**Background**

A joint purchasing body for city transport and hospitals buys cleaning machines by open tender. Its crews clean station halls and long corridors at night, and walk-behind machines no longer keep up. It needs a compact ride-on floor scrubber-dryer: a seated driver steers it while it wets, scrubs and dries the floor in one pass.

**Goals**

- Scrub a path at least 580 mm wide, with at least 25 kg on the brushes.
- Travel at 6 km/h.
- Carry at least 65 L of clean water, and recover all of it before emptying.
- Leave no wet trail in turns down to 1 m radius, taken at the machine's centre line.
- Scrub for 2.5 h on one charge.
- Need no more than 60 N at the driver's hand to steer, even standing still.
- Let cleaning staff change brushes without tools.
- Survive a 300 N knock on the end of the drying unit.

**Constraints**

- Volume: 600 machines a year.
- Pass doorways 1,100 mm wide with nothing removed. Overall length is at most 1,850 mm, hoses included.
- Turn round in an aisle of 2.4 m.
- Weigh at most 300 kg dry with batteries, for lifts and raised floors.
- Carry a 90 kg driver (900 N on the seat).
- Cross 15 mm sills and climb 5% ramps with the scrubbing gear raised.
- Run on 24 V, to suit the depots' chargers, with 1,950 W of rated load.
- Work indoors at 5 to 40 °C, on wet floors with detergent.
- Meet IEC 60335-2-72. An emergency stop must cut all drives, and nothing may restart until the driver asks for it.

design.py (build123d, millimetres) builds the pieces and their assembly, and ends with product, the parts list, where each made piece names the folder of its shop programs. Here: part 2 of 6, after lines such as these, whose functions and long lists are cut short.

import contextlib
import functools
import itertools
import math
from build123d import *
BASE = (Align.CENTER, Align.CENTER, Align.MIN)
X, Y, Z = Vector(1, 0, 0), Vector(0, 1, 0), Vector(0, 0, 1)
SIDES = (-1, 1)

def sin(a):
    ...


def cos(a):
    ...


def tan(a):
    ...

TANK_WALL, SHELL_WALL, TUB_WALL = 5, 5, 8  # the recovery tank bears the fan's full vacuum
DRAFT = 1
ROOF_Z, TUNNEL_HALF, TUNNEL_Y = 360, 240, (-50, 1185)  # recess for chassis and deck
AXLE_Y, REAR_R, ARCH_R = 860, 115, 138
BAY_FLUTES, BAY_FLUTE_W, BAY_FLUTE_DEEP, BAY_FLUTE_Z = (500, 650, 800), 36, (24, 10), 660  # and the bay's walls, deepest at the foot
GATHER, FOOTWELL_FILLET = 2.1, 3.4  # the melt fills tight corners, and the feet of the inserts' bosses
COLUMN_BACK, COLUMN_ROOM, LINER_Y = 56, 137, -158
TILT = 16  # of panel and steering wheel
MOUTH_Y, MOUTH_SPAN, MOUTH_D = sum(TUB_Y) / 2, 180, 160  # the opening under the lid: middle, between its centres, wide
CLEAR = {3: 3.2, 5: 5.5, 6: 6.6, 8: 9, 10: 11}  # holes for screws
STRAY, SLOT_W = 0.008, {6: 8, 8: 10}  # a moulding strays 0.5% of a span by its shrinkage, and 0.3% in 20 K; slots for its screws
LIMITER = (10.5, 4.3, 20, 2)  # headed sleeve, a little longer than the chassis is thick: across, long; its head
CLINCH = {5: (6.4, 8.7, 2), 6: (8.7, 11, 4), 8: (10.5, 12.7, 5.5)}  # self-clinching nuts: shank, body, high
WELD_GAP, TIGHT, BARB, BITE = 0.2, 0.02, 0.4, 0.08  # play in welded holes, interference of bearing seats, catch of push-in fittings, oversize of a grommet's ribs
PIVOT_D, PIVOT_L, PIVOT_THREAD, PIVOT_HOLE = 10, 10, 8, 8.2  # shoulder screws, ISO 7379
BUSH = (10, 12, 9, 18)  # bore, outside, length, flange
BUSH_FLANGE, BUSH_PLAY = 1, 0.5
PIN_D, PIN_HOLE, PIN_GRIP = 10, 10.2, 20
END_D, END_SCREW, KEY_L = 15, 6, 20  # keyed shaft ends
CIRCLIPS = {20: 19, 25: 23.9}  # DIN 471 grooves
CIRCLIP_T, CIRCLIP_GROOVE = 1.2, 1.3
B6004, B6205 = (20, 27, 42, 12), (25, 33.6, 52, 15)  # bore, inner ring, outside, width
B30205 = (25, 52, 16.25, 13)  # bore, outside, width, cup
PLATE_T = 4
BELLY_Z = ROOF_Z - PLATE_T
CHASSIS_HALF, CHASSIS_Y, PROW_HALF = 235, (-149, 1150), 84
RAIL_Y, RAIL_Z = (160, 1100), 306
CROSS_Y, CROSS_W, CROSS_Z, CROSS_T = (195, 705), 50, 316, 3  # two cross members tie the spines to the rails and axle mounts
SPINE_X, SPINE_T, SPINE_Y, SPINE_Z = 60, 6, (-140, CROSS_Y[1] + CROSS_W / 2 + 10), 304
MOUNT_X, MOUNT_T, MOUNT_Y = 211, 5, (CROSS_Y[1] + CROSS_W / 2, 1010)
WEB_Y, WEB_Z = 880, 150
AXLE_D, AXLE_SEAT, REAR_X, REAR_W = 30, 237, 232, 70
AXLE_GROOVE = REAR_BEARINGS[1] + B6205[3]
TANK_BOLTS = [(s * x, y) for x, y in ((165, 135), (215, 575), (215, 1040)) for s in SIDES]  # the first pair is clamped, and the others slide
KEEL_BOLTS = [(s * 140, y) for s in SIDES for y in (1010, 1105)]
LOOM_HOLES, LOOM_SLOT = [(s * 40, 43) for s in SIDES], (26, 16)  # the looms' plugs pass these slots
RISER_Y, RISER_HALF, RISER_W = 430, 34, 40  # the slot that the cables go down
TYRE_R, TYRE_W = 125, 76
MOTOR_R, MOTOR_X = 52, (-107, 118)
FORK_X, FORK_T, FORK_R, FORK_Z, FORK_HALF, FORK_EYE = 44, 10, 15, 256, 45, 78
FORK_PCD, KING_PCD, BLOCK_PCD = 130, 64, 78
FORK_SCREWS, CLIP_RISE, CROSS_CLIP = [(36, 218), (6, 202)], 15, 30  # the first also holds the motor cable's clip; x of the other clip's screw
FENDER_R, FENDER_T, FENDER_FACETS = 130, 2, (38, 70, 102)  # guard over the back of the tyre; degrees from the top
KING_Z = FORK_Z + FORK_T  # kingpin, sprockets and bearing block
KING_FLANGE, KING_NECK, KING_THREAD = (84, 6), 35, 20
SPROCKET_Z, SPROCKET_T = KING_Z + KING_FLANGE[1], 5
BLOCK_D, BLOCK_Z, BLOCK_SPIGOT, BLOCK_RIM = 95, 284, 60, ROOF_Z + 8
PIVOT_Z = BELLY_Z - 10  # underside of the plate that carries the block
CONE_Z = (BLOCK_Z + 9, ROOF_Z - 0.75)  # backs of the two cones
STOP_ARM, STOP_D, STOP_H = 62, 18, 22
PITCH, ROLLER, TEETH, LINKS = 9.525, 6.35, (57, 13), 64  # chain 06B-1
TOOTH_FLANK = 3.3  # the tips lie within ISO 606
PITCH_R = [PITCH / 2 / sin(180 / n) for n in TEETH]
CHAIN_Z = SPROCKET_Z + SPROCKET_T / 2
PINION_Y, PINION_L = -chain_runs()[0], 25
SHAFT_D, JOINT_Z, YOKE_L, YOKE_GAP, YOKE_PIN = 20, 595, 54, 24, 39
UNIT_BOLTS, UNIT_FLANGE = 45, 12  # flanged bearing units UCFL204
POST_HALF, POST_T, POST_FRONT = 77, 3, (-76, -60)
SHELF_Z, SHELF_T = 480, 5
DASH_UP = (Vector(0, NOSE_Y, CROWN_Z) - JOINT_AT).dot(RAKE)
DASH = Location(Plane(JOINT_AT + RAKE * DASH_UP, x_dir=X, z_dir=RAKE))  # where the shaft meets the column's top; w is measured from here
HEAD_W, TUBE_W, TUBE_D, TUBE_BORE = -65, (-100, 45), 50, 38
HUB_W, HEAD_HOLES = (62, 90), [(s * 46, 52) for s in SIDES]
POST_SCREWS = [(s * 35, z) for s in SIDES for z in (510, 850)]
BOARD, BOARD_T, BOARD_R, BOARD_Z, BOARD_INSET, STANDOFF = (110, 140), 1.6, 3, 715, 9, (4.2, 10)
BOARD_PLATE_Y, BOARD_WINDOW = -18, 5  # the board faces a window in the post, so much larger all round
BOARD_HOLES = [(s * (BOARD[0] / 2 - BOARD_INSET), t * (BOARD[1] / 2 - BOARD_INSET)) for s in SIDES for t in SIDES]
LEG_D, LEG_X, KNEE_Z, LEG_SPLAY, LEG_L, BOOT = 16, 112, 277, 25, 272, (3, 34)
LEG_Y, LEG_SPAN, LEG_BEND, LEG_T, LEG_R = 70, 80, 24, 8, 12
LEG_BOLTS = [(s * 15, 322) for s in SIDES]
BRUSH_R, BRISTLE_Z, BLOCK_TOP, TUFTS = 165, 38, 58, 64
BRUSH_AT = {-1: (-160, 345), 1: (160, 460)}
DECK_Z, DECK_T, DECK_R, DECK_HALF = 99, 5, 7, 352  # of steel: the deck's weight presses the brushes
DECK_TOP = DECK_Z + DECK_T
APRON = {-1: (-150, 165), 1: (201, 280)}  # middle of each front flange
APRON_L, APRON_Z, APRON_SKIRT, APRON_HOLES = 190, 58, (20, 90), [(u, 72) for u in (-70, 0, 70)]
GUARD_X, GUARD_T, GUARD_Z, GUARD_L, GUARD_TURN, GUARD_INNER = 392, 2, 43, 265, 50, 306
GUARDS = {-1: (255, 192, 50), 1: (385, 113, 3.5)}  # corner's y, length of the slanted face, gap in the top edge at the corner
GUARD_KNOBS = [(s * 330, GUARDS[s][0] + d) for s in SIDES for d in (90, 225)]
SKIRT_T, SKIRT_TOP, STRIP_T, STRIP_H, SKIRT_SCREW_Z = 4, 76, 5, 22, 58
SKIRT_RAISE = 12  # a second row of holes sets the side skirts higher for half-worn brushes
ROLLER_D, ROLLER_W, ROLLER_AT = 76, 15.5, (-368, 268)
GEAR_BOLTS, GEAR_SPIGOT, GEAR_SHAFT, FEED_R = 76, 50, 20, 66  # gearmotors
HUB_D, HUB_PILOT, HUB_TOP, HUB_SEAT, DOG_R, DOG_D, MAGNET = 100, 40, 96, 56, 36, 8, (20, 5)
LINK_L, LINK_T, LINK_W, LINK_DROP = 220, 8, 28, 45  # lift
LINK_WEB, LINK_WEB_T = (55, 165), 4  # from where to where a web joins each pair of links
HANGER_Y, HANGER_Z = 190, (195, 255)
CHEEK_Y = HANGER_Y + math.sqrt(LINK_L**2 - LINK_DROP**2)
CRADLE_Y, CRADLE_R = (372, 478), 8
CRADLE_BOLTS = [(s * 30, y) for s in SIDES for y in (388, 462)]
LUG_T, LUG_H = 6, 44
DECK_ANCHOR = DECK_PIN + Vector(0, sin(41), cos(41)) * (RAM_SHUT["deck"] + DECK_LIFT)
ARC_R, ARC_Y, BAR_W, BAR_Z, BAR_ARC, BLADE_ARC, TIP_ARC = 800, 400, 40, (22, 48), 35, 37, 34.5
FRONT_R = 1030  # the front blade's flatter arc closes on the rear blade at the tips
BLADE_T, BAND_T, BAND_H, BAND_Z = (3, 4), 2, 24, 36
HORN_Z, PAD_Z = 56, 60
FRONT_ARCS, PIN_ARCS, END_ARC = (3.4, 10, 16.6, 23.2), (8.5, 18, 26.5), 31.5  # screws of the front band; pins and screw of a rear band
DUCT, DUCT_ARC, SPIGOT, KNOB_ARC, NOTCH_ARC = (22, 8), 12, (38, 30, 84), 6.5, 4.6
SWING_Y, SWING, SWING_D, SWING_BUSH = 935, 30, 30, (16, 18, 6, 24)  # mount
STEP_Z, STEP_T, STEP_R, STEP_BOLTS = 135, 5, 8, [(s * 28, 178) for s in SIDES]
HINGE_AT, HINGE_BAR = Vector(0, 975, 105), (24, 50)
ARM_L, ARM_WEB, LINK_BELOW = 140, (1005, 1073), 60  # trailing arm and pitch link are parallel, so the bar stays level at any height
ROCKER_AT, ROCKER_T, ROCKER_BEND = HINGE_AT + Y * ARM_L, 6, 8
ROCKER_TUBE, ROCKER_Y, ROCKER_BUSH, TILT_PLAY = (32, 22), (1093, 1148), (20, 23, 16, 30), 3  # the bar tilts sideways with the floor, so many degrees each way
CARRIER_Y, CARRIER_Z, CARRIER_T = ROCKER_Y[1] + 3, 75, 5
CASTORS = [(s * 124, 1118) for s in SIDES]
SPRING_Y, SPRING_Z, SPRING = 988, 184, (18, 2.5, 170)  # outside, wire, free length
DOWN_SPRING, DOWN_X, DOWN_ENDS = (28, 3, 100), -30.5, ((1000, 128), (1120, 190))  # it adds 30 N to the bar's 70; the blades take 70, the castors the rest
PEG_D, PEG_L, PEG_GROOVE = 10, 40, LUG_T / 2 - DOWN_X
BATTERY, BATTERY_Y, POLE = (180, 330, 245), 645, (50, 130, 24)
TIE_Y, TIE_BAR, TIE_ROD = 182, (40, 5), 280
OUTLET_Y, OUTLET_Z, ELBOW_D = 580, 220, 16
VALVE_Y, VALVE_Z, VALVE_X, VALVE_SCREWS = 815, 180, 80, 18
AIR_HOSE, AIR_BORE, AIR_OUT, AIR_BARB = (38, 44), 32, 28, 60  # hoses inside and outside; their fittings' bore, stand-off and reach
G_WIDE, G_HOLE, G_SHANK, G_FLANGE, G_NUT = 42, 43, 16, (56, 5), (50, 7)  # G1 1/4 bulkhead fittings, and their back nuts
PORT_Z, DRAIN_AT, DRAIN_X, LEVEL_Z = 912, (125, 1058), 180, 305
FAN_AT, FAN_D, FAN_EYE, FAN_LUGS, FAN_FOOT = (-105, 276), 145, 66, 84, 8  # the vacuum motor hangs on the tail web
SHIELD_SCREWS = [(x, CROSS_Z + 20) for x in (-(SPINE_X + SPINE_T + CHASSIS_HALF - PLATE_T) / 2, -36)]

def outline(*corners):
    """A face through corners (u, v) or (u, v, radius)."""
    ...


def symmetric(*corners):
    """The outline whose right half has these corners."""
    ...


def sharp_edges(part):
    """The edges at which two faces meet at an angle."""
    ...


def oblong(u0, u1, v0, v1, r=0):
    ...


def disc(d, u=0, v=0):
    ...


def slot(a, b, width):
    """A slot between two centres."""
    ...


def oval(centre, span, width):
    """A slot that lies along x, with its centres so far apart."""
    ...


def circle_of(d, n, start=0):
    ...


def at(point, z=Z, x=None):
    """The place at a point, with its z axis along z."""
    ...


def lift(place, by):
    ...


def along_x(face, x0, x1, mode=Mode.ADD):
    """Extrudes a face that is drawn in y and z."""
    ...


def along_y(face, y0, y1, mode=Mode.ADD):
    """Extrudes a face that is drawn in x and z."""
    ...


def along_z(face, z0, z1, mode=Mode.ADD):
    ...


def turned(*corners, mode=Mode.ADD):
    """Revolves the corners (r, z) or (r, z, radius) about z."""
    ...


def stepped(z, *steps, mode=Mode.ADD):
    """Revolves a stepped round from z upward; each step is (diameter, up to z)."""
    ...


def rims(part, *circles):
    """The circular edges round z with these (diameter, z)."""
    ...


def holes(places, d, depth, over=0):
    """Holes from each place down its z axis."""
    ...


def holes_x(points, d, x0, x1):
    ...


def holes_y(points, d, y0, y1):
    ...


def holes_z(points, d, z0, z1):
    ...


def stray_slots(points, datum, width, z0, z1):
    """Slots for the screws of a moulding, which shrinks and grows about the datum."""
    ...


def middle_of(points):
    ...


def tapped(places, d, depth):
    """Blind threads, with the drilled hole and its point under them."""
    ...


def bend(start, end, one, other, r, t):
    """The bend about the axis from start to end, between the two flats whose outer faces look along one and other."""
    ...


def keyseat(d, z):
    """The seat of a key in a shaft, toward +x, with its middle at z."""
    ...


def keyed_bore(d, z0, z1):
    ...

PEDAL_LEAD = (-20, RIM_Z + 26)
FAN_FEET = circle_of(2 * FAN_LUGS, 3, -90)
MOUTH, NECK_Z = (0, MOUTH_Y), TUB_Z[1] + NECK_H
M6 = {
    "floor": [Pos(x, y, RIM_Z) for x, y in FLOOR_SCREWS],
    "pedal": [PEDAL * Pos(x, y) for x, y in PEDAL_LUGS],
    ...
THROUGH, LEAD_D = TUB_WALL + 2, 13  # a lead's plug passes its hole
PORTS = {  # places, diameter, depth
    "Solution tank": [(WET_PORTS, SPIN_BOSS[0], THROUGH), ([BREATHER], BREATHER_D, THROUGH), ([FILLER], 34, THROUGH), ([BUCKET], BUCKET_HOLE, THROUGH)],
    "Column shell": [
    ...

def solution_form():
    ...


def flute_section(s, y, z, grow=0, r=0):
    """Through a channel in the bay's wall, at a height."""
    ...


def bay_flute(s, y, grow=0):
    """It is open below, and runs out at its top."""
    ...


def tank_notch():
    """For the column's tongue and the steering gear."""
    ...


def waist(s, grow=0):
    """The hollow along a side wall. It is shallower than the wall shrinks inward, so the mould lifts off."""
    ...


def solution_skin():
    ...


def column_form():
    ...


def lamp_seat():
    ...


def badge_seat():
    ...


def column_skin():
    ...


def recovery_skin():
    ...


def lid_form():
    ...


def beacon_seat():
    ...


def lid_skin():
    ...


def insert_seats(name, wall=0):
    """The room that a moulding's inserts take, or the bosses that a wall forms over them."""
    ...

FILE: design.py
def moulding(name, skin, room, thick):
    """A rotomoulded wall between skin and room. It closes over the inserts, and only the ports are drilled through."""
    with BuildPart(mode=Mode.PRIVATE) as wall:
        add(skin)
        add(insert_seats(name), mode=Mode.SUBTRACT)
        for places, d, depth in PORTS[name]:
            holes(places, d, depth, 1)
        add(room - insert_seats(name, thick), mode=Mode.SUBTRACT)
    return wall.part


def make_solution_tank():
    with BuildPart(mode=Mode.PRIVATE) as room:
        add(offset(solution_form(), -TANK_WALL, mode=Mode.PRIVATE))
        add(offset(tank_notch(), TANK_WALL, mode=Mode.PRIVATE), mode=Mode.SUBTRACT)
        fillet(sharp_edges(room.part), 3.2)  # the wall gathers in the tight corners round the notch
        for s, y in itertools.product(SIDES, BAY_FLUTES):  # and at the feet of the bay's channels
            add(bay_flute(s, y, TANK_WALL), mode=Mode.SUBTRACT)
            loft([flute_section(s, y, ROOF_Z + TANK_WALL + up, TANK_WALL + GATHER - up, 6 + TANK_WALL) for up in (-1, GATHER + 1)], ruled=True, mode=Mode.SUBTRACT)
        add([waist(s, TANK_WALL) for s in SIDES], mode=Mode.SUBTRACT)
    return moulding("Solution tank", solution_skin(), room.part, TANK_WALL)


def make_column_shell():
    room = offset(column_form(), -SHELL_WALL) - offset(lamp_seat(), SHELL_WALL) - offset(badge_seat(), SHELL_WALL)
    return moulding("Column shell", column_skin(), room, SHELL_WALL)


def make_recovery_tank():
    with BuildPart() as tank:
        add(moulding("Recovery tank", recovery_skin(), offset(recovery_skin(), -TUB_WALL, mode=Mode.PRIVATE), TUB_WALL))
        along_z(oval(MOUTH, MOUTH_SPAN, MOUTH_D), NECK_Z - THROUGH, NECK_Z, Mode.SUBTRACT)
        for x, y, z in (p.position for p in M6["tub hinges"][::2]):  # the melt joins the hinges' rear bosses to the back wall
            along_z(oblong(x - 4.5, x + 4.5, y + TUB_WALL, y + 17), z - 12, z - TUB_WALL + 1)
    return tank.part


def make_lid():
    return moulding("Lid", lid_skin(), offset(lid_form(), -SHELL_WALL) - offset(beacon_seat(), SHELL_WALL), SHELL_WALL)


# ---------------------------------------------------------------- Chassis weldment


def riser(grow):
    return slot((-RISER_HALF, RISER_Y), (RISER_HALF, RISER_Y), RISER_W + 2 * grow)


def loom_slots(points, z0, z1, grow=0):
    long, wide = LOOM_SLOT
    for point in points:
        along_z(oval(point, long - wide, wide + grow), z0, z1, Mode.SUBTRACT)


def make_chassis_plate():
    flat = CHASSIS_HALF - 2 * PLATE_T
    with BuildPart() as plate:
        along_z(symmetric((PROW_HALF, CHASSIS_Y[0], 16), (PROW_HALF, -26, 30), (140, 20, 60), (flat, RAIL_Y[0] - 20, 20), (flat, CHASSIS_Y[1], 30)), BELLY_Z, ROOF_Z)
        top = BELLY_Z - PLATE_T
        for s in SIDES:  # side rails
            bend((s * flat, RAIL_Y[0], top), (s * flat, RAIL_Y[1], top), Z, s * X, PLATE_T, PLATE_T)
            along_x(outline((RAIL_Y[0], top), (RAIL_Y[0], RAIL_Z, 20), (RAIL_Y[1], RAIL_Z, 20), (RAIL_Y[1], top)), s * (CHASSIS_HALF - PLATE_T), s * CHASSIS_HALF)
            for y0, y1 in ((245, 380), (420, 620), (755, 850)):  # windows
                along_z(oblong(s * 92, s * 168, y0, y1, 25), BELLY_Z, ROOF_Z, Mode.SUBTRACT)
        along_z(riser(0), BELLY_Z, ROOF_Z, Mode.SUBTRACT)
        loom_slots(LOOM_HOLES, BELLY_Z, ROOF_Z)
        for points, width in ((TANK_BOLTS[:2], SLOT_W[8]), (TANK_BOLTS[2:], LIMITER[0] + 1)):
            stray_slots(points, middle_of(TANK_BOLTS[:2]), width, BELLY_Z, ROOF_Z)
        stray_slots(KEEL_BOLTS, middle_of(KEEL_BOLTS), SLOT_W[8], BELLY_Z, ROOF_Z)
        for points, d in (
            ([(0, 0)], BLOCK_SPIGOT + 0.3),
            (circle_of(BLOCK_PCD, 4, 45), CLEAR[8]),
            ([(0, PINION_Y)], SHAFT_D + 6),
            ([(s * UNIT_BOLTS, PINION_Y) for s in SIDES], CLEAR[10]),
            ([(0, BATTERY_Y + s * TIE_Y) for s in SIDES], 8),
            ([(0, SWING_Y)], SWING_BUSH[1]),
            ([DRAIN_AT], G_FLANGE[0] + 8),
            ([(FAN_AT[0], WEB_Y + PLATE_T + AIR_OUT)], AIR_HOSE[1] + 8),
        ):
            holes_z(points, d, BELLY_Z, ROOF_Z)
    return plate.part


def make_spine():
    """Its horn stops the steering, and its hanger carries the deck's links."""
    horn, step, toe = SPROCKET_Z + SPROCKET_T + 7, SPROCKET_Z + SPROCKET_T + STOP_H + 15, HANGER_Z[0] - LINK_W / 2
    with BuildPart() as spine:
        along_x(outline(
            (SPINE_Y[0], BELLY_Z), (SPINE_Y[0], BELLY_Z - 12, 4), (SPINE_Y[0] + 30, step, 20), (STOP_D / 2, step, 4), (STOP_D / 2, horn, 3), (STOP_D / 2 + 16, horn, 6), (STOP_D / 2 + 46, SPINE_Z, 20),
            (HANGER_Y - 40, SPINE_Z, 20), (HANGER_Y - 14, toe, 14), (HANGER_Y + 14, toe, 14), (HANGER_Y + 50, CROSS_Z - 6, 30),
            (SPINE_Y[1], CROSS_Z - 6, 8), (SPINE_Y[1], BELLY_Z)), 0, SPINE_T)
        holes_x([(HANGER_Y, z) for z in HANGER_Z], PIVOT_THREAD, 0, SPINE_T)
        holes_x([(LEG_Y + y, z) for y, z in LEG_BOLTS], CLEAR[10], 0, SPINE_T)
    return spine.part


def make_pivot_plate():
    """It leads the drive wheel's load into the spines."""
    with BuildPart() as plate:
        along_z(oblong(-SPINE_X, SPINE_X, -58, 66, 5), PIVOT_Z, BELLY_Z)
        for points, d in (([(0, 0)], BLOCK_SPIGOT + 0.3), (circle_of(BLOCK_PCD, 4, 45), CLEAR[8])):
            holes_z(points, d, PIVOT_Z, BELLY_Z)
        loom_slots(LOOM_HOLES, PIVOT_Z, BELLY_Z, 1)
    return plate.part


def cross_channel(half):
    """Welded under the chassis plate it is a closed box. Its corners are cut back for the bends and beads that it meets."""
    flat, foot, t = CROSS_W / 2 - 2 * CROSS_T, CROSS_Z + 2 * CROSS_T, CROSS_T
    along_z(oblong(-half, half, -flat, flat), CROSS_Z, CROSS_Z + t)
    for s in SIDES:
        bend((-half, s * flat, foot), (half, s * flat, foot), -Z, s * Y, t, t)
        along_y(symmetric((half, foot), (half, BELLY_Z - 5), (half - 5, BELLY_Z)), s * (flat + t), s * CROSS_W / 2)


def make_outrigger():
    """The part of a cross member between a spine and a rail."""
    with BuildPart() as channel:
        cross_channel((CHASSIS_HALF - PLATE_T - SPINE_X - SPINE_T) / 2)
        holes_y([(0, SHIELD_SCREWS[0][1])], 6, -CROSS_W, 0)
    return channel.part


def make_cross_tie():
    """The part of a cross member between the spines."""
    with BuildPart() as channel:
        cross_channel(SPINE_X)
        holes_y(SHIELD_SCREWS[1:], 6, -CROSS_W, 0)
        holes_z([(CROSS_CLIP, 0)], 6, CROSS_Z, CROSS_Z + CROSS_T)
    return channel.part


def make_axle_mount():
    with BuildPart() as mount:
        along_x(outline((MOUNT_Y[0], BELLY_Z), (MOUNT_Y[0], CROSS_Z), (AXLE_Y - 36, REAR_R - 32, 30), (AXLE_Y + 44, REAR_R - 32, 30), (MOUNT_Y[1] - 8, SPRING_Z - 14, 16), (MOUNT_Y[1], BELLY_Z)), 0, MOUNT_T)
        along_x(outline((WEB_Y + 26, 165, 12), (MOUNT_Y[1] - 36, 228, 16), (MOUNT_Y[1] - 34, 320, 16), (WEB_Y + 26, 320, 16)), 0, MOUNT_T, Mode.SUBTRACT)
        holes_x([(AXLE_Y, REAR_R)], AXLE_D + WELD_GAP, 0, MOUNT_T)
        holes_x([(AXLE_Y - 26, 285)], 52, 0, MOUNT_T)
        holes_x([(SPRING_Y, SPRING_Z)], 8, 0, MOUNT_T)
    return mount.part


def make_tail_web():
    with BuildPart() as web:
        along_y(symmetric((MOUNT_X, WEB_Z), (MOUNT_X, BELLY_Z)), 0, PLATE_T)
        along_y(oblong(26, 180, 232, 326, 25), 0, PLATE_T, Mode.SUBTRACT)  # a cable passes here
        holes_y([FAN_AT], G_HOLE, 0, PLATE_T)
        holes_y([(FAN_AT[0] + x, FAN_AT[1] + z) for x, z in FAN_FEET], CLEAR[6], 0, PLATE_T)
        holes_y(STEP_BOLTS, CLEAR[8], 0, PLATE_T)
        holes_y([(VALVE_X + s * VALVE_SCREWS, VALVE_Z) for s in SIDES], CLEAR[5], 0, PLATE_T)
    return web.part


def make_anchor_tab():
    top = BELLY_Z - DECK_ANCHOR.Z
    with BuildPart() as tab:
        along_x(symmetric((11, -14, 13), (26, top)), -LUG_T / 2, LUG_T / 2)
        holes_x([(0, 0)], PIN_HOLE, -LUG_T / 2, LUG_T / 2)
    return tab.part


def make_rear_axle():
    seat, end, groove = B6205[0], AXLE_GROOVE + 4.5, AXLE_GROOVE + CIRCLIP_GROOVE
    with BuildPart() as axle:
        stepped(-end, (seat, -groove), (CIRCLIPS[seat], -AXLE_GROOVE), (seat, -AXLE_SEAT), (AXLE_D, AXLE_SEAT), (seat, AXLE_GROOVE), (CIRCLIPS[seat], groove), (seat, end))
        chamfer(rims(axle.part, (seat, end), (seat, -end)), 1)
        chamfer(rims(axle.part, (AXLE_D, AXLE_SEAT), (AXLE_D, -AXLE_SEAT)), 0.5)
    return axle.part


def head_plate_z(y):
    """The height of the head plate's underside."""
    under = lift(DASH, HEAD_W).position
    return under.Z - (y - under.Y) * tan(TILT)


def make_steering_post():
    flat, back = POST_HALF - 2 * POST_T, COLUMN_BACK - 2 * POST_T
    top = head_plate_z(back) - 8
    with BuildPart() as post:
        along_y(oblong(-flat, flat, ROOF_Z, top), COLUMN_BACK - POST_T, COLUMN_BACK)
        for s in SIDES:
            bend((s * flat, back, ROOF_Z), (s * flat, back, top), Y, s * X, POST_T, POST_T)
            side = outline((back, ROOF_Z), (back, head_plate_z(back)), (POST_FRONT[1], head_plate_z(POST_FRONT[1])), (-20, 800, 100), (-20, 620, 100), (POST_FRONT[0], SHELF_Z + 30, 30), (POST_FRONT[0], ROOF_Z))
            along_x(side, s * (POST_HALF - POST_T), s * POST_HALF)
        holes_x([(-10, PEDAL_LEAD[1])], 44, -POST_HALF, POST_HALF)
        holes_y(POST_SCREWS, CLINCH[6][0], back, COLUMN_BACK)
        wide, high = (size / 2 + BOARD_WINDOW for size in BOARD)
        along_y(oblong(-wide, wide, BOARD_Z - high, BOARD_Z + high, 6), back, COLUMN_BACK, Mode.SUBTRACT)
    return post.part


def make_board_plate():
    """It carries the main board, and closes the post where its window opens it."""
    half, high = POST_HALF - POST_T, BOARD[1] / 2 + BOARD_WINDOW
    with BuildPart() as plate:
        along_z(oblong(-half, half, -high, high, 3), 0, POST_T)
        holes_z(BOARD_HOLES, STANDOFF[0], 0, POST_T)
    return plate.part


def make_bearing_shelf():
    half = POST_HALF - POST_T
    with BuildPart() as shelf:
        along_z(symmetric((half, -29, 20), (half, 74)), 0, SHELF_T)
        holes_z([(0, 0)], SHAFT_D + 6, 0, SHELF_T)
        holes_z([(s * UNIT_BOLTS, 0) for s in SIDES], CLEAR[10], 0, SHELF_T)
    return shelf.part


def make_head_plate():
    with BuildPart() as plate:
        along_z(oblong(-POST_HALF - 7, POST_HALF + 7, -40, 76, 8), 0, SHELF_T)
        holes_z([(0, 0)], TUBE_D + WELD_GAP, 0, SHELF_T)
        loom_slots(HEAD_HOLES, 0, SHELF_T)
    return plate.part


def make_column_tube():
    low, high = TUBE_W
    seat, wide = B6004[2] - TIGHT, B6004[3]
    with BuildPart() as tube:
        stepped(low, (TUBE_D, high))
        stepped(low, (seat, low + wide), (TUBE_BORE, high - wide), (seat, high), mode=Mode.SUBTRACT)
        chamfer(rims(tube.part, *[(d, z) for d in (seat, TUBE_D) for z in TUBE_W]), 0.6)
    return tube.part


# ---------------------------------------------------------------- Anti-tip legs


def leg_path():
    """The corners of the right leg's centre line, about its middle in y."""
    toe = (LEG_X + LEG_L * sin(LEG_SPLAY), KNEE_Z - LEG_L * cos(LEG_SPLAY))
    side = [(LEG_X, BELLY_Z), (LEG_X, KNEE_Z), toe]
    return [Vector(x, -LEG_SPAN / 2, z) for x, z in side] + [Vector(x, LEG_SPAN / 2, z) for x, z in side[::-1]]


def make_anti_tip_leg():
    with BuildPart() as leg:
        with BuildLine() as path:
            FilletPolyline(*leg_path(), radius=LEG_BEND)
        sweep(Plane(leg_path()[0]) * disc(LEG_D), path.line)
    return leg.part


def make_leg_flange():
    x, half = SPINE_X + SPINE_T, LEG_SPAN / 2 + 18
    corner = (x + LEG_T + LEG_R, BELLY_Z - LEG_T - LEG_R)
    with BuildPart() as flange:
        along_z(outline((corner[0], -half), (LEG_X + 20, -half, 14), (LEG_X + 20, half, 14), (corner[0], half)), BELLY_Z - LEG_T, BELLY_Z)
        bend((corner[0], -half, corner[1]), (corner[0], half, corner[1]), Z, -X, LEG_R, LEG_T)
        along_x(outline((-half, corner[1]), (-half, SPINE_Z, 14), (half, SPINE_Z, 14), (half, corner[1])), x, x + LEG_T)
        holes_z([(LEG_X, s * LEG_SPAN / 2) for s in SIDES], LEG_D + WELD_GAP, BELLY_Z - LEG_T, BELLY_Z)
        holes_x(LEG_BOLTS, CLEAR[10], x, x + LEG_T)
    return flange.part


def boot_form(r):
    """What lies within r of the leg's loop; z runs up the leg from the loop's centre line."""
    with BuildPart(mode=Mode.PRIVATE) as form:
        along_x(symmetric((LEG_SPAN / 2 + r, -r, LEG_BEND + r), (LEG_SPAN / 2 + r, BOOT[1])), -r, r)
        fillet([e for e in sharp_edges(form.part) if e.center().Z < BOOT[1] - 1], r - 0.3)
    return form.part


def make_leg_boot():
    with BuildPart() as boot:
        add(boot_form(LEG_D / 2 + BOOT[0]))
        add(boot_form(LEG_D / 2), mode=Mode.SUBTRACT)
    return boot.part


# ---------------------------------------------------------------- Steering


def make_wheel_fork():
    corner = (FORK_X - FORK_R, FORK_Z - FORK_R)
    with BuildPart() as fork:
        along_z(outline((corner[0], FORK_HALF), (-FORK_HALF, FORK_HALF, 40), (-FORK_HALF, -FORK_HALF, 40), (corner[0], -FORK_HALF)), FORK_Z, KING_Z)
        bend((corner[0], -FORK_HALF, corner[1]), (corner[0], FORK_HALF, corner[1]), Z, X, FORK_R, FORK_T)
        with BuildSketch(Plane.YZ.offset(FORK_X)):
            with BuildLine():
                flank = (FORK_EYE * cos(20), TYRE_R + FORK_EYE * sin(20))
                Polyline((-flank[0], flank[1]), (-FORK_HALF, corner[1] - 16), (-FORK_HALF, corner[1]), (FORK_HALF, corner[1]), (FORK_HALF, corner[1] - 16), flank)
                ThreePointArc(flank, (0, TYRE_R - FORK_EYE), (-flank[0], flank[1]))
            make_face()
        extrude(amount=FORK_T, dir=X)
        holes_x([(0, TYRE_R)], 2 * MOTOR_R + 0.5, FORK_X, FORK_X + FORK_T)
        holes_x([(y, TYRE_R + z) for y, z in circle_of(FORK_PCD, 6)], CLEAR[8], FORK_X, FORK_X + FORK_T)
        holes_z([(0, 0)], B30205[0] + 0.3, FORK_Z, KING_Z)
        holes_z(circle_of(KING_PCD, 4, 45), 8, FORK_Z, KING_Z)
        holes_x(FORK_SCREWS, 6, FORK_X, FORK_X + FORK_T)
    return fork.part


def make_tyre_guard():
    """It turns with the fork, and stands between the tyre and the motor's cable."""
    x, t, r, pitch = FORK_X + FORK_T, FENDER_T, FENDER_R - FENDER_T, FENDER_FACETS[1] - FENDER_FACETS[0]
    half, hub = r * tan(pitch / 2) - t, Vector(x - t, 0, TYRE_R)
    outs = [Vector(0, sin(a), cos(a)) for a in FENDER_FACETS]
    folds = [[hub + out * r + out.cross(X) * s * half for s in SIDES] for out in outs]
    (_, high), (front, low), clear = *FORK_SCREWS, FORK_EYE + 4
    with BuildPart() as guard:
        rim = [(p.Y, p.Z) for fold in folds for p in fold]
        along_x(outline(*rim, (clear, TYRE_R - 40, 8), (clear, low - 11, 50), (front - 11, low - 11, 6), (front - 11, high + 6, 6)), x, x + t)
        for out, (a, b) in zip(outs, folds):
            bend(a, b, X, out, t, t)
            along_x(outline(*[(p.Y, p.Z) for p in (a + out * t, b + out * t, b + out * 2 * t, a + out * 2 * t)]), -FORK_X, x - t)
        holes_x(FORK_SCREWS, CLEAR[6], x, x + t)
    return guard.part


KING_THREAD_Z = (CONE_Z[1] + 1.5, CONE_Z[1] + 26)


def make_kingpin():
    """Both cones slide on, so that the nuts can set them."""
    seat, (start, top) = B30205[0], KING_THREAD_Z
    with BuildPart() as pin:
        stepped(KING_Z - 6, (seat, KING_Z), (KING_FLANGE[0], SPROCKET_Z), (KING_NECK, CONE_Z[0]), (seat - TIGHT / 2, start - 3), (KING_THREAD - 2.4, start), (KING_THREAD, top))
        chamfer(rims(pin.part, (seat, KING_Z - 6), (KING_NECK, CONE_Z[0]), (seat - TIGHT / 2, start - 3), (KING_THREAD, top)), 1)
        chamfer(rims(pin.part, (KING_FLANGE[0], KING_Z), (KING_FLANGE[0], SPROCKET_Z)), 0.5)
        holes_z(circle_of(KING_PCD, 4, 45), CLEAR[8], KING_Z, SPROCKET_Z)
    return pin.part


def make_bearing_block():
    seat, wide, top = B30205[1] - TIGHT, B30205[2], BLOCK_RIM
    with BuildPart() as block:
        stepped(BLOCK_Z, (BLOCK_D, PIVOT_Z), (BLOCK_SPIGOT, top))
        stepped(BLOCK_Z, (seat, CONE_Z[0] + wide), (B30205[1] - 6, CONE_Z[1] - wide), (seat, top), mode=Mode.SUBTRACT)
        chamfer(rims(block.part, (seat, BLOCK_Z), (seat, top), (BLOCK_D, BLOCK_Z), (BLOCK_D, PIVOT_Z), (BLOCK_SPIGOT, top)), 0.8)
        tapped([Pos(x, y, PIVOT_Z) for x, y in circle_of(BLOCK_PCD, 4, 45)], 8, 15)
    return block.part


def toothed_disc(which):
    """A sprocket's outline, with a gap toward +x."""
    r, n, seat = PITCH_R[which], TEETH[which], ROLLER / 2 + 0.15
    open_by = 20 + 180 / n
    flank = Vector(r - seat * sin(open_by), seat * cos(open_by))
    tip = flank + Vector(cos(open_by), sin(open_by)) * TOOTH_FLANK
    edges = []
    for k in range(n):
        a, b, c, d, e = (Vector(p).rotate(Axis.Z, k * 360 / n) for p in ((tip.X, -tip.Y), (flank.X, -flank.Y), (r - seat, 0), flank, tip))
        edges += [Edge.make_line(a, b), Edge.make_three_point_arc(b, c, d), Edge.make_line(d, e), Edge.make_line(e, a.rotate(Axis.Z, 360 / n))]
    return Face(Wire(edges))


def make_steering_sprocket():
    with BuildPart() as sprocket:
        along_z(toothed_disc(0).rotate(Axis.Z, 90), 0, SPROCKET_T)
        holes_z([(0, 0)], KING_NECK + 0.2, 0, SPROCKET_T)
        holes_z(circle_of(KING_PCD, 4, 45), CLEAR[8], 0, SPROCKET_T)
        holes_z([(0, -STOP_ARM)], CLEAR[10], 0, SPROCKET_T)
        holes_z(circle_of(2 * STOP_ARM, 6, -90)[1:], 28, 0, SPROCKET_T)
    return sprocket.part


def make_stop_sleeve():
    with BuildPart() as sleeve:
        stepped(0, (STOP_D, STOP_H))
        holes_z([(0, 0)], 10.2, 0, STOP_H)
        chamfer(rims(sleeve.part, (STOP_D, 0), (STOP_D, STOP_H)), 0.5)
    return sleeve.part


PINION_Z = CHAIN_Z - 2.65
LOWER_KEY, UPPER_KEY = PINION_Z + PINION_L / 2, sum(HUB_W) / 2

def make_lower_shaft():
    low, top = PINION_Z + 0.5, JOINT_Z - YOKE_GAP
    with BuildPart() as shaft:
        stepped(low, (END_D, PINION_Z + PINION_L), (SHAFT_D, top))
        chamfer(rims(shaft.part, (END_D, low), (SHAFT_D, PINION_Z + PINION_L), (SHAFT_D, top)), 0.6)
        keyseat(END_D, LOWER_KEY)
        tapped([at((0, 0, low), -Z)], END_SCREW, 16)
        holes_y([(0, JOINT_Z - YOKE_PIN)], 6, -SHAFT_D, SHAFT_D)
    return shaft.part


def make_upper_shaft():
    low, top = YOKE_GAP - DASH_UP, HUB_W[1] - 0.5
    with BuildPart() as shaft:
        stepped(low, (SHAFT_D, TUBE_W[1]), (CIRCLIPS[SHAFT_D], TUBE_W[1] + CIRCLIP_GROOVE), (SHAFT_D, HUB_W[0]), (END_D, top))
        chamfer(rims(shaft.part, (SHAFT_D, low), (SHAFT_D, HUB_W[0]), (END_D, top)), 0.6)
        keyseat(END_D, UPPER_KEY)
        tapped([Pos(0, 0, top)], END_SCREW, 16)
        holes_x([(0, YOKE_PIN - DASH_UP)], 6, -SHAFT_D, SHAFT_D)
    return shaft.part


# ---------------------------------------------------------------- Brush deck

GEAR_HOLES = [(s * GEAR_BOLTS / 2, t * GEAR_BOLTS / 2) for s in SIDES for t in SIDES]
FEEDS = [(x, y - FEED_R) for x, y in BRUSH_AT.values()]


def make_deck_plate():
    (lx, ly), (rx, ry), half = APRON[-1], APRON[1], APRON_L / 2
    fold = DECK_T + DECK_R
    with BuildPart() as deck:
        along_z(outline(
            (lx - half, ly + fold), (lx + half, ly + fold), (lx + half, ry + 40, 40), (rx - half, ry + 40, 12), (rx - half, ry + fold), (rx + half, ry + fold), (rx + half, ry + 52, 20),
            (DECK_HALF, ry + 100, 20), (DECK_HALF, 636, 20), (70, 636, 60), (-70, 520, 60), (-DECK_HALF, 520, 20), (-DECK_HALF, 318, 12), (-320, 290, 20), (-300, 236, 30), (lx - half, ly + 30, 10)), DECK_Z, DECK_TOP)
        for x, y in APRON.values():
            bend((x - half, y + fold, DECK_Z - DECK_R), (x + half, y + fold, DECK_Z - DECK_R), Z, -Y, DECK_R, DECK_T)
            along_y(outline((x - half, DECK_Z - DECK_R), (x - half, APRON_Z, 4), (x + half, APRON_Z, 4), (x + half, DECK_Z - DECK_R)), y, y + DECK_T)
            holes_y([(x + u, z) for u, z in APRON_HOLES], CLEAR[5], y, y + DECK_T)
        holes_z(BRUSH_AT.values(), GEAR_SPIGOT + 0.3, DECK_Z, DECK_TOP)
        holes_z([(x + u, y + v) for x, y in BRUSH_AT.values() for u, v in GEAR_HOLES] + CRADLE_BOLTS, CLEAR[8], DECK_Z, DECK_TOP)
        holes_z(GUARD_KNOBS, CLINCH[8][0], DECK_Z, DECK_TOP)
        holes_z(FEEDS, ELBOW_D, DECK_Z, DECK_TOP)
    return deck.part


def make_front_skirt():
    with BuildPart() as skirt:
        along_z(oblong(-APRON_L / 2, APRON_L / 2, *APRON_SKIRT, 2), 0, SKIRT_T)
        holes_z(APRON_HOLES, CLEAR[5], 0, SKIRT_T)
    return skirt.part


def make_front_strip():
    z = APRON_HOLES[0][1]
    with BuildPart() as strip:
        along_z(oblong(4 - APRON_L / 2, APRON_L / 2 - 4, z - STRIP_H / 2, z + STRIP_H / 2, 3), 0, STRIP_T)
        holes_z(APRON_HOLES, 5, 0, STRIP_T)
    return strip.part


def guard_faces(s):
    """A guard's corner, and for its side and its slanted face: the way from the corner, the outward normal and the length."""
    y, slant, _ = GUARDS[s]
    return Vector(s * GUARD_X, y), [(Y, s * X, GUARD_L), (Vector(-s * sin(GUARD_TURN), -cos(GUARD_TURN)), Vector(s * cos(GUARD_TURN), -sin(GUARD_TURN)), slant)]


def guard_screws(s):
    corner, faces = guard_faces(s)
    places = []
    for way, out, length in faces:
        n = round(length / 110) + 1
        places += [at(corner + way * (30 + k * (length - 50) / (n - 1)) + Z * SKIRT_SCREW_Z, out, way) for k in range(n)]
    return places


def inside_corner(s, by):
    """The corner and the two ends of a line that runs inside a guard's outer faces."""
    corner, faces = guard_faces(s)
    (_, one, _), (_, other, _) = faces
    return [corner - (one + other) * by / (1 + cos(GUARD_TURN))] + [corner + way * length - out * by for way, out, length in faces]


def side_guard(s):
    corner, faces = guard_faces(s)
    gap, fold = GUARDS[s][2], DECK_TOP - GUARD_T
    tip, rear, front = inside_corner(s, 2 * GUARD_T)
    inner = front - faces[1][1] * 36
    with BuildPart(mode=Mode.PRIVATE) as guard:
        way_back = [(s * GUARD_INNER, inner.Y + 76, 30), (inner.X, inner.Y, 10)] if s < 0 else [(s * GUARD_INNER, front.Y + 30, 10)]
        along_z(outline((tip.X, tip.Y, 20 * (s < 0)), (rear.X, rear.Y), (s * GUARD_INNER, rear.Y, 12), *way_back, (front.X, front.Y)), DECK_TOP, DECK_TOP + GUARD_T)
        for way, out, length in faces:
            axis = corner - out * 2 * GUARD_T + Z * fold
            bend(axis + way * gap, axis + way * length, Z, out, GUARD_T, GUARD_T)
            under_roller = [(gap, SKIRT_TOP + 4, 4), (2, SKIRT_TOP + 4, 2), (2, GUARD_Z, 2)] if s < 0 else [(gap, GUARD_Z, 2)]
            wall = Plane(corner, x_dir=way, z_dir=way.cross(Z)) * outline((gap, fold), *under_roller, (length, GUARD_Z, 4), (length, fold))
            extrude(wall, GUARD_T, dir=-out)
        holes(guard_screws(s), CLEAR[5], GUARD_T)
        holes_z([p for p in GUARD_KNOBS if p[0] * s > 0], CLEAR[8], DECK_TOP, DECK_TOP + GUARD_T)
        if s < 0:
            holes_z([ROLLER_AT], PIVOT_HOLE, DECK_TOP, DECK_TOP + GUARD_T)
    return guard.part


def guard_lining(s, inside, t, r, z0, z1, d, rows=(0,)):
    """A skirt or its clamp strip, bent round the inside of a guard's corner."""
    (a, a1, a2), (b, b1, b2) = inside_corner(s, inside), inside_corner(s, inside + t)
    with BuildPart(mode=Mode.PRIVATE) as lining:
        along_z(outline((a1.X, a1.Y), (a.X, a.Y, r + t), (a2.X, a2.Y), (b2.X, b2.Y), (b.X, b.Y, r), (b1.X, b1.Y)), z0, z1)
        holes([Pos(0, 0, -down) * place for place in guard_screws(s) for down in rows], d, inside + t)
    return lining.part


def guard_skirt(s):
    return guard_lining(s, GUARD_T, SKIRT_T, 2 * STRIP_T, 0, SKIRT_TOP, CLEAR[5], (0, SKIRT_RAISE))


def guard_strip(s):
    return guard_lining(s, GUARD_T + SKIRT_T, STRIP_T, STRIP_T, SKIRT_SCREW_Z - STRIP_H / 2, SKIRT_SCREW_Z + STRIP_H / 2, 5)


def make_left_guard():
    return side_guard(-1)


def make_right_guard():
    return side_guard(1)


def make_left_skirt():
    return guard_skirt(-1)


def make_right_skirt():
    return guard_skirt(1)


def make_left_strip():
    return guard_strip(-1)


def make_right_strip():
    return guard_strip(1)


def make_roller():
    """Hub, web and rim, drafted both ways from the middle."""
    r, h, hub, wall = ROLLER_D / 2, ROLLER_W / 2, 8.2, 3
    draft = h * tan(1.5)
    half = [(PIVOT_HOLE / 2 + 1, h), (hub - draft, h), (hub, wall / 2, 1.5), (r - wall, wall / 2, 1.5), (r - wall + draft, h, 0.5), (r - draft, h, 1.5)]
    with BuildPart() as roller:
        turned(*half, (r, 0), *[(c[0], -c[1], *c[2:]) for c in half[::-1]])
    return roller.part


def make_cradle():
    """The channel on the deck that the links and the actuator take hold of."""
    flat, foot, top = SPINE_X - CRADLE_R, DECK_TOP + SPINE_T + CRADLE_R, HANGER_Z[1] - LINK_DROP + 14
    with BuildPart() as cradle:
        along_z(oblong(-flat, flat, *CRADLE_Y), DECK_TOP, DECK_TOP + SPINE_T)
        for s in SIDES:
            bend((s * flat, CRADLE_Y[0], foot), (s * flat, CRADLE_Y[1], foot), -Z, s * X, CRADLE_R, SPINE_T)
            cheek = outline((CRADLE_Y[0], foot), (CRADLE_Y[1], foot), (CRADLE_Y[1], foot + 30, 20), (CHEEK_Y + 12, top, 14), (CHEEK_Y - 14, top, 13), (CRADLE_Y[0], foot + 30, 20))
            along_x(cheek, s * SPINE_X, s * (SPINE_X + SPINE_T))
        holes_x([(CHEEK_Y, z - LINK_DROP) for z in HANGER_Z], PIVOT_THREAD, -2 * SPINE_X, 2 * SPINE_X)
        holes_z(CRADLE_BOLTS, CLEAR[8], DECK_TOP, DECK_TOP + SPINE_T)
    return cradle.part


def make_lift_lug():
    with BuildPart() as lug:
        along_x(symmetric((22, -LUG_H), (13, 14, 13)), -LUG_T / 2, LUG_T / 2)
        holes_x([(0, 0)], PIN_HOLE, -LUG_T, LUG_T)
    return lug.part


def make_link():
    with BuildPart() as link:
        along_z(slot((0, 0), (LINK_L, 0), LINK_W), -LINK_T / 2, LINK_T / 2)
        holes_z([(0, 0), (LINK_L, 0)], BUSH[1], -LINK_T / 2, LINK_T / 2)
    return link.part


LINK_X = SPINE_X + SPINE_T + BUSH_PLAY + BUSH_FLANGE


def make_link_web():
    """It makes one stiff frame of a left and a right link, which holds the deck sideways."""
    with BuildPart() as web:
        along_z(oblong(-LINK_X, LINK_X, *LINK_WEB), -LINK_WEB_T / 2, LINK_WEB_T / 2)
    return web.part


def make_clevis_pin():
    """With a groove for an E-clip DIN 6799 8."""
    d, groove = PIN_D - 0.05, -PIN_GRIP - 0.3
    with BuildPart() as pin:
        stepped(groove - 4.5, (d, groove - 1.05), (8, groove), (d, 0), (14, 3))
        chamfer(rims(pin.part, (d, groove - 4.5), (14, 3)), 0.6)
    return pin.part


HUB_FLANGE, HUB_KEY = BLOCK_TOP + 10, (HUB_SEAT + HUB_TOP) / 2
DOGS, MAGNETS = circle_of(2 * DOG_R, 3), circle_of(2 * DOG_R, 3, 60)


def make_brush_hub():
    low = HUB_SEAT - 12
    with BuildPart() as hub:
        stepped(low, (HUB_PILOT, BLOCK_TOP), (HUB_D, HUB_FLANGE), (HUB_PILOT, HUB_TOP))
        stepped(low, (28, HUB_SEAT), (GEAR_SHAFT, HUB_TOP), mode=Mode.SUBTRACT)
        chamfer(rims(hub.part, (HUB_PILOT, low)), 2)
        chamfer(rims(hub.part, (HUB_D, BLOCK_TOP), (HUB_D, HUB_FLANGE), (HUB_PILOT, HUB_TOP), (GEAR_SHAFT, HUB_TOP)), 0.6)
        keyed_bore(GEAR_SHAFT, HUB_SEAT, HUB_TOP)
        holes_z(DOGS, DOG_D, BLOCK_TOP, HUB_FLANGE)
        holes_z(MAGNETS, MAGNET[0] + 0.1, BLOCK_TOP, BLOCK_TOP + MAGNET[1])
    return hub.part


# ---------------------------------------------------------------- Squeegee; the bar's pieces are built about the centres of their arcs

BAR_R = (ARC_R - BAR_W / 2, ARC_R + BAR_W / 2)  # in the middle
FRONT = Pos(0, BAR_R[0] - FRONT_R)  # the front arc's centre, from the rear arc's
KNOBS_AT, TIPS_AT = ([(s * ARC_R * sin(a), ARC_R * cos(a)) for s in SIDES] for a in (KNOB_ARC, TIP_ARC))
SCREW_ARCS = [s * a for s in SIDES for a in FRONT_ARCS]


def off_middle(r, a):
    """The point at r, a degrees from the middle."""
    return r * sin(a), r * cos(a)


def front_arc(a):
    """The angle on the front arc that faces a on the rear one."""
    x, y = off_middle(BAR_R[1], a)
    return math.degrees(math.atan2(x, y - FRONT.position.Y))


def on_arc(r, a, side):
    """A place at the bands' height, a degrees from the middle; it faces forward (-1) or rearward (1)."""
    out = Vector(sin(a), cos(a))
    return at(out * r + Z * BAND_Z, out * side, Z.cross(out * side))


def arc_of(section, a0, a1, mode=Mode.ADD):
    """Revolves a section (r, z) from a0 to a1 degrees off the middle."""
    revolve((Plane.YZ * section).rotate(Axis.Z, -a1), Axis.Z, a1 - a0, mode=mode)


def squeegee_duct():
    """The channel that leads the air along the bar to the spigot."""
    wide, deep = DUCT
    half = [(wide / 2, BAR_Z[0]), (wide / 2 - 2, BAR_Z[0] + deep, 3)]
    with BuildPart(mode=Mode.PRIVATE) as duct:
        arc_of(symmetric(*half).moved(Pos(ARC_R, 0)), -DUCT_ARC, DUCT_ARC)
        with BuildPart(mode=Mode.PRIVATE) as end:
            turned((0, BAR_Z[0]), *half, (0, BAR_Z[0] + deep))
        with Locations(*[off_middle(ARC_R, s * DUCT_ARC) for s in SIDES]):
            add(end.part)
    return duct.part


def squeegee_casting(stock=0):
    """A crescent that parts at its top; the stock is on the bosses."""
    top, rear, front = BAR_Z[1], BAR_R[1], FRONT.position
    rear_ends = [off_middle(rear, s * BAR_ARC) for s in SIDES]
    front_ends = [front + Vector(off_middle(FRONT_R, s * front_arc(BAR_ARC))) for s in SIDES]
    with BuildSketch(mode=Mode.PRIVATE) as plan:
        with BuildLine():
            for (left, right), r in zip((front_ends, rear_ends), BAR_R):
                ThreePointArc(left, (0, r), right)
            for ends in zip(front_ends, rear_ends):
                Line(*ends)
        make_face()
    crescent = plan.sketch.face().moved(Pos(0, 0, top))
    with BuildPart(mode=Mode.PRIVATE) as casting:
        extrude(crescent if crescent.normal_at().Z < 0 else -crescent, top - BAR_Z[0], taper=DRAFT)
        for s in SIDES:  # the horns carry the rollers, and roof the slit between the blades' tips
            horn = ((rear + 2, 28, 4), (rear + 2, BLADE_ARC - 0.4, 4), (ARC_R - 17, TIP_ARC + 1.3, 14), (ARC_R - 17, TIP_ARC - 1.3, 14), (ARC_R + 6, 28, 4))
            extrude(Plane.XY.offset(top) * outline(*[(*off_middle(r, s * a), corner) for r, a, corner in horn[::-s]]), HORN_Z - top, taper=2)
        for points, d, foot, head in ((KNOBS_AT, 26, top, CARRIER_Z), (TIPS_AT, 26, HORN_Z, PAD_Z), ([(0, ARC_R)], SPIGOT[0], top, SPIGOT[2])):  # knobs, rollers, hose
            with Locations(*[(x, y, foot) for x, y in points]):
                Cone(d / 2 + (head - foot) * tan(DRAFT), d / 2 - stock * tan(DRAFT), head + stock - foot, align=BASE)
        fillet([e for e in casting.edges().filter_by(GeomType.CIRCLE) if abs(e.center().Z - top) < 0.01 and 13 < e.radius < 14], 3)
        add(squeegee_duct(), mode=Mode.SUBTRACT)
    return casting.part


FRONT_HOLES = [FRONT * on_arc(FRONT_R, s * a, -1) for a in FRONT_ARCS for s in SIDES]
END_HOLES = [*FRONT_HOLES[-2:], *[on_arc(BAR_R[1], s * END_ARC, 1) for s in SIDES]]  # they go through the thin ends
PIN_HOLES = [on_arc(BAR_R[1], s * a, 1) for s in SIDES for a in PIN_ARCS]


def make_squeegee_body():
    with BuildPart() as body:
        add(squeegee_casting())
        holes_z([(0, ARC_R)], SPIGOT[1], BAR_Z[0], SPIGOT[2])
        tapped([Pos(x, y, CARRIER_Z) for x, y in KNOBS_AT], 8, 16)
        holes_z(TIPS_AT, PIVOT_THREAD, BAR_Z[1], PAD_Z)
        tapped(FRONT_HOLES[:-2], 6, 13)
        holes(END_HOLES, 6, 16)
        holes(PIN_HOLES, 6, 14)
    return body.part


NOTCH_ARCS, NOTCH = [(k + 0.5) * NOTCH_ARC for k in range(-5, 5)], (6, 10)
BAND_GAP = 0.25  # degrees from the middle to the end of a rear band
FRONT_GAP = 0.03  # and of a front band


def make_front_blade():
    end = front_arc(BLADE_ARC)
    with BuildPart() as blade:
        arc_of(oblong(FRONT_R - BLADE_T[0], FRONT_R, 0, BAR_Z[1]), -end, end)
        holes([on_arc(FRONT_R - 10, a, -1) for a in SCREW_ARCS], CLEAR[6], 20)
        with Locations(*[on_arc(FRONT_R, a, -1) * Pos(0, -BAND_Z) for a in NOTCH_ARCS]):  # they let the water in
            Box(NOTCH[0], 2 * NOTCH[1], 20, mode=Mode.SUBTRACT)
    return blade.part


def make_rear_blade():
    with BuildPart() as blade:
        arc_of(oblong(BAR_R[1], BAR_R[1] + BLADE_T[1], 0, BAR_Z[1]), -BLADE_ARC, BLADE_ARC)
        holes([on_arc(BAR_R[1] + 10, s * a, 1) for s in SIDES for a in (*PIN_ARCS, END_ARC)], CLEAR[6], 20)
    return blade.part


def make_front_band():
    """One of two halves, which meet under the machine's middle."""
    r, end = FRONT_R - BLADE_T[0], front_arc(BAR_ARC)
    with BuildPart() as band:
        arc_of(oblong(r - BAND_T, r, BAND_Z - BAND_H / 2, BAND_Z + BAND_H / 2), FRONT_GAP, end)
        holes([on_arc(r - 10, a, -1) for a in FRONT_ARCS], CLEAR[6], 20)
    return band.part


def make_rear_band():
    """One of two halves, which a latch draws together."""
    r = BAR_R[1] + BLADE_T[1]
    with BuildPart() as band:
        arc_of(oblong(r, r + BAND_T, BAND_Z - BAND_H / 2, BAND_Z + BAND_H / 2), BAND_GAP, BAR_ARC)
        holes([on_arc(r + 10, a, 1) for a in PIN_ARCS], 9, 20)
        holes([on_arc(r + 10, END_ARC, 1)], CLEAR[6], 20)
    return band.part


EAR_X = HINGE_BAR[1] + BUSH_PLAY + BUSH_FLANGE
ROCKER_X = EAR_X + CARRIER_T + BUSH_PLAY + BUSH_FLANGE
PEGS = [at((x, *end), s * X) for s, x, end in zip(SIDES, (LUG_T / 2, -ROCKER_X - ROCKER_T), DOWN_ENDS)]


def make_trailing_arm():
    flat, foot, (front, back), h, r = EAR_X - CARRIER_T, CARRIER_Z + 2 * CARRIER_T, ARM_WEB, HINGE_AT, 17
    with BuildPart() as arm:
        along_z(oblong(-flat, flat, front, back), CARRIER_Z, CARRIER_Z + CARRIER_T)
        for s in SIDES:
            bend((s * flat, front, foot), (s * flat, back, foot), -Z, s * X, CARRIER_T, CARRIER_T)
            along_x(slot((h.Y, h.Z), (ROCKER_AT.Y, h.Z), 2 * r), s * EAR_X, s * (EAR_X + CARRIER_T))
            along_x(oblong(front, back, foot, h.Z), s * EAR_X, s * (EAR_X + CARRIER_T))
        holes_x([(h.Y, h.Z)], BUSH[1], -2 * EAR_X, 2 * EAR_X)
        holes_x([(ROCKER_AT.Y, h.Z)], PIVOT_HOLE, -2 * EAR_X, 2 * EAR_X)
    return arm.part


def make_rocker():
    """It stands on the arm's end. Its cheeks stop the carrier's tilt, and the left one takes the down spring."""
    (_, y, z), (peg_y, peg_z), t = ROCKER_AT, DOWN_ENDS[1], ROCKER_T
    flat, fold, top = ROCKER_X - ROCKER_BEND, ROCKER_Y[1] - t - ROCKER_BEND, z + 22
    low = z + (ROCKER_X + t) * tan(TILT_PLAY) - (z - CARRIER_Z - CARRIER_T) / cos(TILT_PLAY)
    with BuildPart() as rocker:
        along_y(oblong(-flat, flat, low, top), ROCKER_Y[1] - t, ROCKER_Y[1])
        for s in SIDES:
            bend((s * flat, fold, low), (s * flat, fold, top), Y, s * X, ROCKER_BEND, t)
            crest = [(fold, top), (y - 17, top, 16)] if s > 0 else [(fold, peg_z + 13, 12), (peg_y - 13, peg_z + 13, 12), (y - 17, top, 30)]
            along_x(outline((fold, low), *crest, (y - 17, low, 12)), s * ROCKER_X, s * (ROCKER_X + t))
        holes_x([(y, z)], BUSH[1], -2 * ROCKER_X, 2 * ROCKER_X)
        holes([lift(PEGS[1], t)], PEG_D + WELD_GAP, t)
        holes_y([(0, z)], ROCKER_TUBE[0] + WELD_GAP, fold, ROCKER_Y[1])
    return rocker.part


def make_rocker_tube():
    (d, bore), (low, high), (_, seat, deep, _) = ROCKER_TUBE, ROCKER_Y, ROCKER_BUSH
    with BuildPart() as tube:
        stepped(low, (d, high))
        stepped(low, (seat, low + deep), (bore, high - deep), (seat, high), mode=Mode.SUBTRACT)
        chamfer(rims(tube.part, *[(size, z) for size in (seat, d) for z in ROCKER_Y]), 0.5)
    return tube.part


PIN_Y = (ROCKER_Y[0] - BUSH_FLANGE - 0.2, ROCKER_Y[1] + BUSH_FLANGE + 0.2)


def make_rocker_pin():
    (d, _, _, collar), (tip, shoulder), end = ROCKER_BUSH, PIN_Y, CARRIER_Y + CARRIER_T
    with BuildPart() as pin:
        stepped(tip, (d - 0.05, shoulder), (collar, CARRIER_Y), (d, end))
        chamfer(rims(pin.part, (d - 0.05, tip), (d, end)), 0.8)
        tapped([at(Z * tip, -Z)], END_SCREW, 16)
    return pin.part


def make_spring_peg():
    with BuildPart() as peg:
        stepped(0, (PEG_D, PEG_GROOVE - 2), (PEG_D - 3, PEG_GROOVE + 2), (PEG_D, PEG_L))
        chamfer(rims(peg.part, (PEG_D, PEG_L)), 0.6)
    return peg.part


def make_carrier():
    """The bar's knobs clamp in slots that are open to the rear, so that it breaks away on impact."""
    (knob_x, knob_y), (castor_x, castor_y), t = KNOBS_AT[1], CASTORS[1], CARRIER_T
    knob_y += ARC_Y
    half, fold, foot, wing, notch = 44, CARRIER_Y + 2 * t, CARRIER_Z + 2 * t, ROCKER_AT.Y + 5, 30
    with BuildPart() as carrier:
        along_z(symmetric(
            (half + 6, fold), (half + 6, wing, 4), (ROCKER_X + 16, wing, 10), (castor_x - 22, castor_y - 22, 20), (castor_x + 24, castor_y - 22, 20), (castor_x + 24, castor_y + 22, 20),
            (knob_x + 24, knob_y + 18, 10), (notch, knob_y + 18, 10), (notch, ARC_Y + ARC_R - notch, notch - 2)), CARRIER_Z, CARRIER_Z + t)
        bend((-half, fold, foot), (half, fold, foot), -Z, -Y, t, t)
        along_y(symmetric((half, foot), (half, ROCKER_AT.Z + 22, 20)), CARRIER_Y, CARRIER_Y + t)
        holes_y([(0, ROCKER_AT.Z)], ROCKER_BUSH[0] + WELD_GAP, CARRIER_Y, CARRIER_Y + t)
        for s in SIDES:
            along_z(slot((s * knob_x, knob_y), (s * knob_x, knob_y + 40), CLEAR[8]), CARRIER_Z, CARRIER_Z + t, Mode.SUBTRACT)
        holes_z(CASTORS, CLEAR[10], CARRIER_Z, CARRIER_Z + t)
    return carrier.part


SWING_Z = (STEP_Z + STEP_T + BUSH_FLANGE, BELLY_Z - BUSH_FLANGE - 0.4)
FIN_FRONT = 18  # from the swing axis


def make_swing_post():
    journal, (low, high) = SWING_BUSH[0] - 0.05, SWING_Z
    with BuildPart() as post:
        stepped(low - 8, (journal, low), (SWING_D, high), (journal, high + 8))
        chamfer(rims(post.part, (journal, low - 8), (journal, high + 8), (SWING_D, low), (SWING_D, high)), 0.8)
    return post.part
